Subject: thrust ball bearing for our screw jacks

We build workshop screw jacks and need a thrust ball bearing to carry the screw. It takes the load in one direction only. A separate bearing guides the screw, so there is no side load. We also sell the bearing as a spare. Together that is 300,000 a year, and it must be cheap.

It has to fit jacks already in the field, so the outer sizes follow ISO 104, with limits to the normal class of ISO 199. The shaft is 25 mm j6 with a shoulder 35 mm across. The recess in the housing is 42 mm H8 over its full depth, with a 32 mm opening through its floor. The bearing fills 11 mm between the two shoulders, +0/-0.25 mm. The fillets at both shoulders may be as large as R0.6. Nothing that stands still may rub the shaft, and nothing that turns may rub the recess.

The working thrust is 6 kN at 300 rpm, and we want 500 hours of that. A jack left standing under an overload puts 25 kN on the bearing, and it must still run smoothly afterwards.

Our fitters put one side of the bearing in the housing and the other on the screw, then bring them together. It must come apart by hand for that, without loose balls on the bench. The housing holds the grease and keeps dirt out, at -20 to 80 °C. Spares may lie in a storeroom for two years and must not rust.

The maker is a general metalworking firm with presses, machining, moulding, welding, heat treatment, grinding and finishing, and the usual suppliers of standard parts and specialist work.

The designer's answer:

**What the jack asks of the bearing**

1. **Life.** 300 rpm for 500 hours is 300 × 60 × 500 = 9 million turns at 6 kN.
2. **Overload.** 25 kN standing still must not dent the raceways enough to be felt. This load sets the ball set.
3. **Room.** Between the 25 mm shaft and the 42 mm recess there is 8.5 mm radially. Along the axis there is 11 mm, and I draw the stack at 10.9, near the middle of the allowed band.
4. **Handling.** The bearing must separate, but the balls must stay together.

**Three loose parts, with the balls in one of them**

5. **Layout.** A shaft washer turns with the screw, a housing washer stands still, and a caged ring of balls lies between them. Thrust keeps the stack shut, so no fastener is needed. The grooves centre the parts on each other.
6. **Cage or no cage.** Without a cage, 17 balls of 6 mm would fit on the pitch circle and carry more. But neighbouring balls would rub with their surfaces moving in opposite directions, and they would scatter when the fitter separates the bearing. I use a cage.

**Filling 8.5 mm with balls**

7. **Pitch circle: 33.5 mm.** This is midway between shaft and recess. It also lies over both shoulders: 0.75 mm inside the edge of the 35 mm shaft shoulder and 0.75 mm outside the 32 mm opening.
8. **Ball size: 6 mm.** The cage is 7.6 mm wide over its walls, 1.6 more than the ball. The same cage round a 7 mm ball would be 8.6 mm wide and would not fit. With 5 mm balls, 18 would fit, for 61.6 × 18 × 5² = 27.7 kN by ISO 76. That leaves little over 25 kN.
9. **Ball count: 15.** Centres are 33.5 × sin 12° = 6.97 mm apart, which leaves 0.97 mm between balls and 1.57 mm of sheet between the 5.4 mm cage holes. Sixteen balls would cut that web to 1.14 mm, under the three sheet thicknesses (1.2 mm) I want for piercing.
10. **Static rating.** 61.6 × 15 × 6² = 33.3 kN.

**Grooves that spread the load**

11. **Groove or flat.** At 25 kN each ball carries 1,667 N. On a flat steel face the Hertz pressure would be about 7.7 GPa, against the 4.2 GPa on which ISO 76 bases its rating. So both washers get a groove.
12. **Groove radius: 3.24 mm.** This is 0.54 of the ball diameter, the widest that the ratings allow. A closer groove would add sliding. The limit is therefore +0/-0.04 mm.
13. **Groove depth: 0.4 mm.** The lips stand 28.8° up from the groove's floor. I estimate that the contact reaches about 27° at the static rating with every limit at its worst. The lips then still stand at 27.8°, too close to call on an estimate. At the 25 kN asked for, the contact reaches about 3 + 24 × ∛(25/33.3) = 25°, inside the lips. For the full rating it must be calculated before release, and the groove deepened if it runs over.
14. **Washer thickness.** The height left over from the ball is (10.9 - 6)/2 = 2.45 mm under each groove. With the groove depth, each washer is 2.85 mm thick.
15. **Even thickness.** At 6 kN a ball carries 400 N and would sink about 0.013 mm into a flat face, and less into a groove. An error of three hundredths would leave some balls unloaded. Thickness under the groove may vary by 0.010 mm at most.

**Keeping clear of shaft, recess and fillets**

16. The shaft washer has a 25 mm bore, +0/-0.010, and is 41.8 mm outside, +0/-0.1. The housing washer is 42 mm outside, +0/-0.016, with a 26 mm bore. The standing washer clears the shaft by 0.5 mm a side. The turning one clears the recess by 0.1 mm a side.
17. Both corners of each back have a 0.8 mm radius, so an R0.6 fillet cannot lift the washer off its shoulder. The ball-side edges are only broken, by 0.2 mm.

**A cage that closes over the balls**

18. **Form.** The cage is a channel of 0.4 mm steel, 3.5 mm high. Its floor has a 5.4 mm hole for each ball, and its rims close to 5.5 mm across each ball. A 6 mm ball passes neither, yet it stands out on both sides to reach the raceways.
19. **Pressed or moulded.** A moulded cage with webs at the height of the ball centres would have less than 0.97 mm for each web. The pressed floor lies below the centres, where the web can be 1.57 mm wide, and pressing is quick at this volume.
20. **Clearance.** The cage is 41.1 mm outside and 25.9 mm inside, 0.45 mm clear of recess and shaft. Centred on the balls, it is 0.7 mm from the housing washer and 1.0 mm from the shaft washer.

**Making**

- **Washers: 100Cr6 bearing steel.**
  - They are turned from tube. Groove, ball side and both diameters are cut in one chucking, so they run true to each other.
  - They are hardened from 840 °C in oil and tempered flat at 160 °C, to 58–64 HRC.
  - Faces and diameters are ground with 0.1 mm of stock. The raceway has 0.08 mm, taken off by a formed wheel working from the ground back and seat, then honed to Ra 0.1.
  - Raceway grinding goes to a specialist. The open, shallow groove lets the wheel in.
- **Cage: DC01 drawing steel.** A ring is blanked, drawn to a channel, trimmed, pierced and tumbled. The inside bends have a radius of two sheet thicknesses.
- **Balls: bought.** They are 6 mm, 100Cr6, grade 16, with all the balls of one bearing from one size lot.

**Assembly**

1. Wash and demagnetise the parts.
2. Lay the cage channel up and drop a ball into each pocket. The open channel is 6.8 mm wide inside.
3. Press both rims in. Check that every ball spins and that none falls out when the ring is turned over.
4. Lay the housing washer groove up, then the ball ring, then the shaft washer groove down.
5. Gauge height and run-out, oil the set and wrap it.

**Check against the brief**

- **Fit to shaft, recess and fillets:** met. Bore (+0/-0.010) and outside (+0/-0.016) have the normal-class limits of ISO 199, and the general tolerance leaves a corner of at least 0.8 - 0.2 = 0.6 mm for the R0.6 fillet.
- **Height 10.75–11 mm:** met. The groove-floor limits of ±0.015 mm on each washer give 10.87–10.93.
- **25 kN standing:** met by calculation at 33.3 kN, once the raceways are ground.
- **500 hours at 6 kN:** to be tested. I estimate the dynamic rating at 17 kN, so (17/6)³ = 22.7 million turns. Uneven washers at their limit could cut life to about 58%, or 13 million, still above 9 million.
- **Nothing standing rubs the shaft:** met, with about 0.4 mm a side at the housing washer, and about 0.3 mm at the cage when its play on the balls is taken up.
- **Nothing turning rubs the recess:** met only if the screw sits less than 0.05 mm off centre. The general tolerance of ±0.15 mm on the shaft washer's outside could leave 0.025 mm a side before run-out, and such a washer could rub. So the diameter has its own limit of +0/-0.1 mm, which keeps at least (42 - 41.8)/2 = 0.1 mm a side and costs one more gauged diameter. The general run-out of 0.1 mm takes half its value from one side, and 0.1 - 0.05 = 0.05 mm is left for a screw that sits off centre. The customer has yet to say how far it can; if further, the shaft washer's outside must shrink.
- **Comes apart, no loose balls:** met. Nothing fastens the parts, and a 6 mm ball passes neither the 5.4 mm holes nor the 5.5 mm between the rims.
- **-20 to 80 °C:** met for the steel parts, since tempering is at 160 °C. The grease is the customer's choice.
- **Two years in store:** to be tested. It rests on the oil film and the wrapping.
- **Cheap:** not costed. The outside raceway grinding is the open item, as is the specialist's capacity for 600,000 washers a year.

**Weak spots I accept**

- Hanging on the balls, the cage is about 0.3 mm from the housing washer. Rims closed 0.1 mm too wide bring that to about 0.2 mm, still without rubbing.
- I estimate that turning, warp and centring errors can use about 0.07 of the 0.08 mm raceway stock. The ring must be held flat for grinding, and the first lot etched to show any soft skin.

design.py (build123d, millimetres) builds the pieces and their assembly, and ends with product, the parts list, where each made piece names the folder of its shop programs. Its other words: bodies: what moves as one, the first standing still; joints: a tree, each at 0 in the pose drawn; holds_by: the pair that keeps a setting, or hand, or load; couples: gears, screws, belts and cables; order: each copy with the way it comes from, and how far; show: about six seconds of the product at work; set: formed after fitting; comes_out: pulls right out; planet: wheels on a carrier; part_of: the larger machine; carries: the load of its use; yearly: how many are made in a year; spec: the ratings, loads, sizes and flows of such a product; tolerances: datums, sizes and fits that matter, by piece.

FILE: design.py
"""Single-direction thrust ball bearing 51105: two grooved washers and a ring of caged balls, stacked as it runs."""
import math

from build123d import *


# Standard faces, ISO 104
BORE = 25  # shaft washer, on a 25 j6 shaft
OUTSIDE = 42  # housing washer, in the housing's seat
NOMINAL_HEIGHT = 11  # 0/-0.25, between the shoulders of shaft and housing
HEIGHT = NOMINAL_HEIGHT - 0.1  # near the middle of that band
HOUSING_WASHER_BORE = 26  # clear of the shaft
SHAFT_WASHER_OUTSIDE = 41.8  # clear of the housing
CORNER = 0.8  # both edges of a washer's back, clear of a shoulder's R0.6 fillet
EDGE_BREAK = 0.2  # both edges of its ball side

# Balls and raceways
BALL = 6
BALLS = 15
PITCH_RADIUS = 16.75
GROOVE_RADIUS = 0.54 * BALL  # the widest that the ratings allow
GROOVE_DEPTH = 0.4
GROOVE_FLOOR = (HEIGHT - BALL) / 2
WASHER = GROOVE_FLOOR + GROOVE_DEPTH

# Limits of the ground faces, in the normal class of ISO 199
BORE_UNDER = 0.01
OUTSIDE_UNDER = 0.016
CLEARING_UNDER = 0.1  # not from ISO 199: the shaft washer's outside, which never comes out larger than drawn and so clears the housing
RACEWAY_TO_BACK = 0.01  # variation of the thickness under the groove
PITCH_LIMIT = 0.02  # plus or minus on the pitch diameter, which tilts a ball's contact by 3 degrees at most
RACEWAY_TO_SEAT = 0.02  # zone for the pitch circle's centre
GROOVE_RADIUS_UNDER = 0.04
DEPTH_LIMIT = 0.015  # plus or minus on the ball side and on the groove's floor: the contact stays inside the lips up to the static rating
RACEWAY_RA = 0.1

# Cage; heights are from the balls' centres
SHEET = 0.4
CHANNEL = 7.6  # over both walls
FLOOR = -1.9  # underside
FOOT_RADIUS = 2 * SHEET  # inside
CREASE = -0.3  # the walls lean in from here
RIM = 1.6
MOUTH = 5.5  # between the rims at a ball, which has 0.1 of play to each wall
PINCH = 0.15  # each rim is pressed in so much further between two balls
POCKET = 5.4  # holes in the floor

STATIC_RATING = 61.6 * BALLS * BALL**2  # newtons, ISO 76
DYNAMIC_RATING = 17000  # newtons, ISO 281


def washer(bore, outside):
    """Its back lies on z = 0, its raceway faces up."""
    with BuildPart() as ring:
        with BuildSketch(Plane.XZ) as section:
            with Locations((bore / 2, 0)):
                Rectangle((outside - bore) / 2, WASHER, align=Align.MIN)
            fillet(section.vertices().group_by(Axis.Y)[0], CORNER)
            chamfer(section.vertices().group_by(Axis.Y)[-1], EDGE_BREAK)
            with Locations((PITCH_RADIUS, GROOVE_FLOOR + GROOVE_RADIUS)):
                Circle(GROOVE_RADIUS, mode=Mode.SUBTRACT)  # raceway
        revolve(axis=Axis.Z)
    return ring.part


def make_shaft_washer():
    return washer(BORE, SHAFT_WASHER_OUTSIDE)


def make_housing_washer():
    return washer(HOUSING_WASHER_BORE, OUTSIDE)


def channel(top):
    """The cage while it is open: a ring channel with straight walls up to top, and a pocket for each ball."""
    with BuildPart() as ring:
        with BuildSketch(Plane.XZ) as section:
            with Locations((PITCH_RADIUS, FLOOR)):
                Rectangle(CHANNEL, top - FLOOR, align=(Align.CENTER, Align.MIN))
            fillet(section.vertices().group_by(Axis.Y)[0], FOOT_RADIUS + SHEET)
        revolve(axis=Axis.Z)
        offset(amount=-SHEET, openings=ring.faces().sort_by(Axis.Z)[-1])
        with BuildSketch(Plane.XY.offset(FLOOR)):
            with PolarLocations(PITCH_RADIUS, BALLS):
                Circle(POCKET / 2)
        extrude(amount=SHEET + FOOT_RADIUS, mode=Mode.SUBTRACT)
    return ring.part


def wave(radius, pinch):
    """A round outline that has this radius at each ball, and radius + pinch between two."""
    with BuildSketch() as outline:
        with BuildLine():
            Spline([Vector(radius + pinch * (k % 2), 0).rotate(Axis.Z, k * 180 / BALLS) for k in range(2 * BALLS)], periodic=True)
        make_face()
    return outline.sketch


def make_cage():
    """The cage with both rims closed over the balls."""
    with BuildPart() as cage:
        add(channel(CREASE))
        for side in (1, -1):  # outer wall, inner wall
            wall = PITCH_RADIUS + side * (CHANNEL - SHEET) / 2
            rim = PITCH_RADIUS + side * (MOUTH + SHEET) / 2
            with BuildSketch(Plane.XY.offset(CREASE)):
                Circle(wall + SHEET / 2)
                Circle(wall - SHEET / 2, mode=Mode.SUBTRACT)
            with BuildSketch(Plane.XY.offset(RIM)):
                add(wave(rim + SHEET / 2, -side * PINCH))
                add(wave(rim - SHEET / 2, -side * PINCH), mode=Mode.SUBTRACT)
            loft()
    return cage.part


def make_ball():
    """Bought: 100Cr6, grade 16 to ISO 3290."""
    with BuildPart() as ball:
        Sphere(BALL / 2)
    return ball.part


if __name__ == "__main__":
    ball = make_ball()
    middle = Location((0, 0, HEIGHT / 2))
    assembly = Compound(children=[
        Location((0, 0, 0)) * make_housing_washer(),  # Housing washer-1
        middle * make_cage(),  # Cage-1
        *[middle * place * ball for place in PolarLocations(PITCH_RADIUS, BALLS)],  # Ball
        Location((0, 0, HEIGHT), (180, 0, 0)) * make_shaft_washer(),  # Shaft washer-1
    ])

UP = [0, 0, 1]
LIFT_WAY, LIFT = [3, 0, 2], 19  # nothing guides or stops the parts: a hand lifts them off any way up and aside
balls = {f"Ball-{k + 1}": Vector(1, 0).rotate(Axis.Z, k * 360 / BALLS) for k in range(BALLS)}  # each ball's way out from the axis


def limits(seat_diameter, under, *more):
    """A washer's seat, ball side and raceway, and any more features, gauged from its back and its seat."""
    back, seat, ball_side = [PITCH_RADIUS, 0, 0], [seat_diameter / 2, 0, WASHER / 2], [PITCH_RADIUS + BALL / 2, 0, WASHER]
    return {"general": "ISO 2768-fH", "datums": [back, seat],
            "features": [{"at": seat, "size": [-under, 0], "ra": 0.8}, {"at": ball_side, "place": DEPTH_LIMIT}, *more],
            "raceway": {"pitch_d": 2 * PITCH_RADIUS, "size": [-PITCH_LIMIT, PITCH_LIMIT], "position": RACEWAY_TO_SEAT,
                        "radius": GROOVE_RADIUS, "radius_size": [-GROOVE_RADIUS_UNDER, 0],
                        "floor": GROOVE_FLOOR, "place": DEPTH_LIMIT, "runout": RACEWAY_TO_BACK, "ra": RACEWAY_RA}}


product = {
    "name": "Thrust ball bearing 51105",
    "yearly": 300000,
    "part_of": "screw jack",  # or any machine whose shaft carries thrust
    "pieces": {
        "Housing washer": {"folder": "housing_washer", "material": "bearing steel 100Cr6", "finish": "steel"},
        "Shaft washer": {"folder": "shaft_washer", "material": "bearing steel 100Cr6", "finish": "steel"},
        "Cage": {"folder": "cage", "material": "steel DC01", "finish": "steel", "set": True},  # its rims are closed once the balls are in
        "Ball": {"bought": f"BALL {BALL}", "material": "bearing steel 100Cr6", "finish": "polished steel"},
    },
    "bodies": {"housing": ["Housing washer-1"], "cage": ["Cage-1"], "shaft": ["Shaft washer-1"], **{name: [name] for name in balls}},
    "joints": [
        # Both turn without end, centred by the balls in the grooves; the shaft washer lies on the balls and clears the cage
        {"name": "cage", "type": "turn-slide", "on": "housing", "moves": "cage", "at": [0, 0, HEIGHT / 2], "about": UP, "axis": LIFT_WAY,
         "range": {"slide": [0, LIFT]}, "comes_out": True, "holds_by": "hand"},
        {"name": "shaft", "type": "turn-slide", "on": "cage", "moves": "shaft", "at": [0, 0, HEIGHT], "about": UP, "axis": LIFT_WAY,
         "range": {"slide": [0, LIFT]}, "comes_out": True, "holds_by": "hand"},
        # A ball is free to spin any way in its pocket; the hinge is the axis that it rolls about
        *[{"name": name, "type": "hinge", "on": "cage", "moves": name, "at": way * PITCH_RADIUS + (0, 0, HEIGHT / 2), "axis": way} for name, way in balls.items()],
    ],
    # The shaft washer gains on the cage what the cage gains on the housing washer, so the cage runs at half the shaft's speed.
    "couples": [
        {"follows": "cage.turn", "drive": "shaft.turn", "ratio": 1, "between": ["Ball-1", "Housing washer-1"], "friction": True, "planet": True},
        *[{"follows": name, "drive": "shaft.turn", "ratio": -2 * PITCH_RADIUS / BALL, "between": [name, "Shaft washer-1"], "friction": True, "planet": True} for name in balls],
    ],
    "order": [
        {"group": "ball ring", "steps": [{"put": ["Cage-1"]}, {"put": list(balls), "from": UP, "travel": 10}]},
        {"put": ["Housing washer-1"]},
        {"put": ["@ball ring"], "from": UP, "travel": 15},
        {"put": ["Shaft washer-1"], "from": UP, "travel": 15},
    ],
    "show": [
        {"move": {"shaft.turn": 360}, "seconds": 3, "steady": True},
        {"move": {"shaft.slide": LIFT, "cage.slide": LIFT}, "seconds": 3},
    ],
    "carries": [{"on": ["Shaft washer-1"], "newtons": DYNAMIC_RATING}],
    # The static rating is the load at which the raceways begin to dent, and the machine's shoulders back both washers.
    "spec": {"size": [OUTSIDE, OUTSIDE, NOMINAL_HEIGHT], "grams": 56, "rpm": 4000, "loads": [{"on": "Shaft washer-1", "newtons": STATIC_RATING, "way": [0, 0, -1]}]},
    "tolerances": {
        "Shaft washer": limits(BORE, BORE_UNDER, {"at": [SHAFT_WASHER_OUTSIDE / 2, 0, WASHER / 2], "size": [-CLEARING_UNDER, 0]}),
        "Housing washer": limits(OUTSIDE, OUTSIDE_UNDER),
    },
}
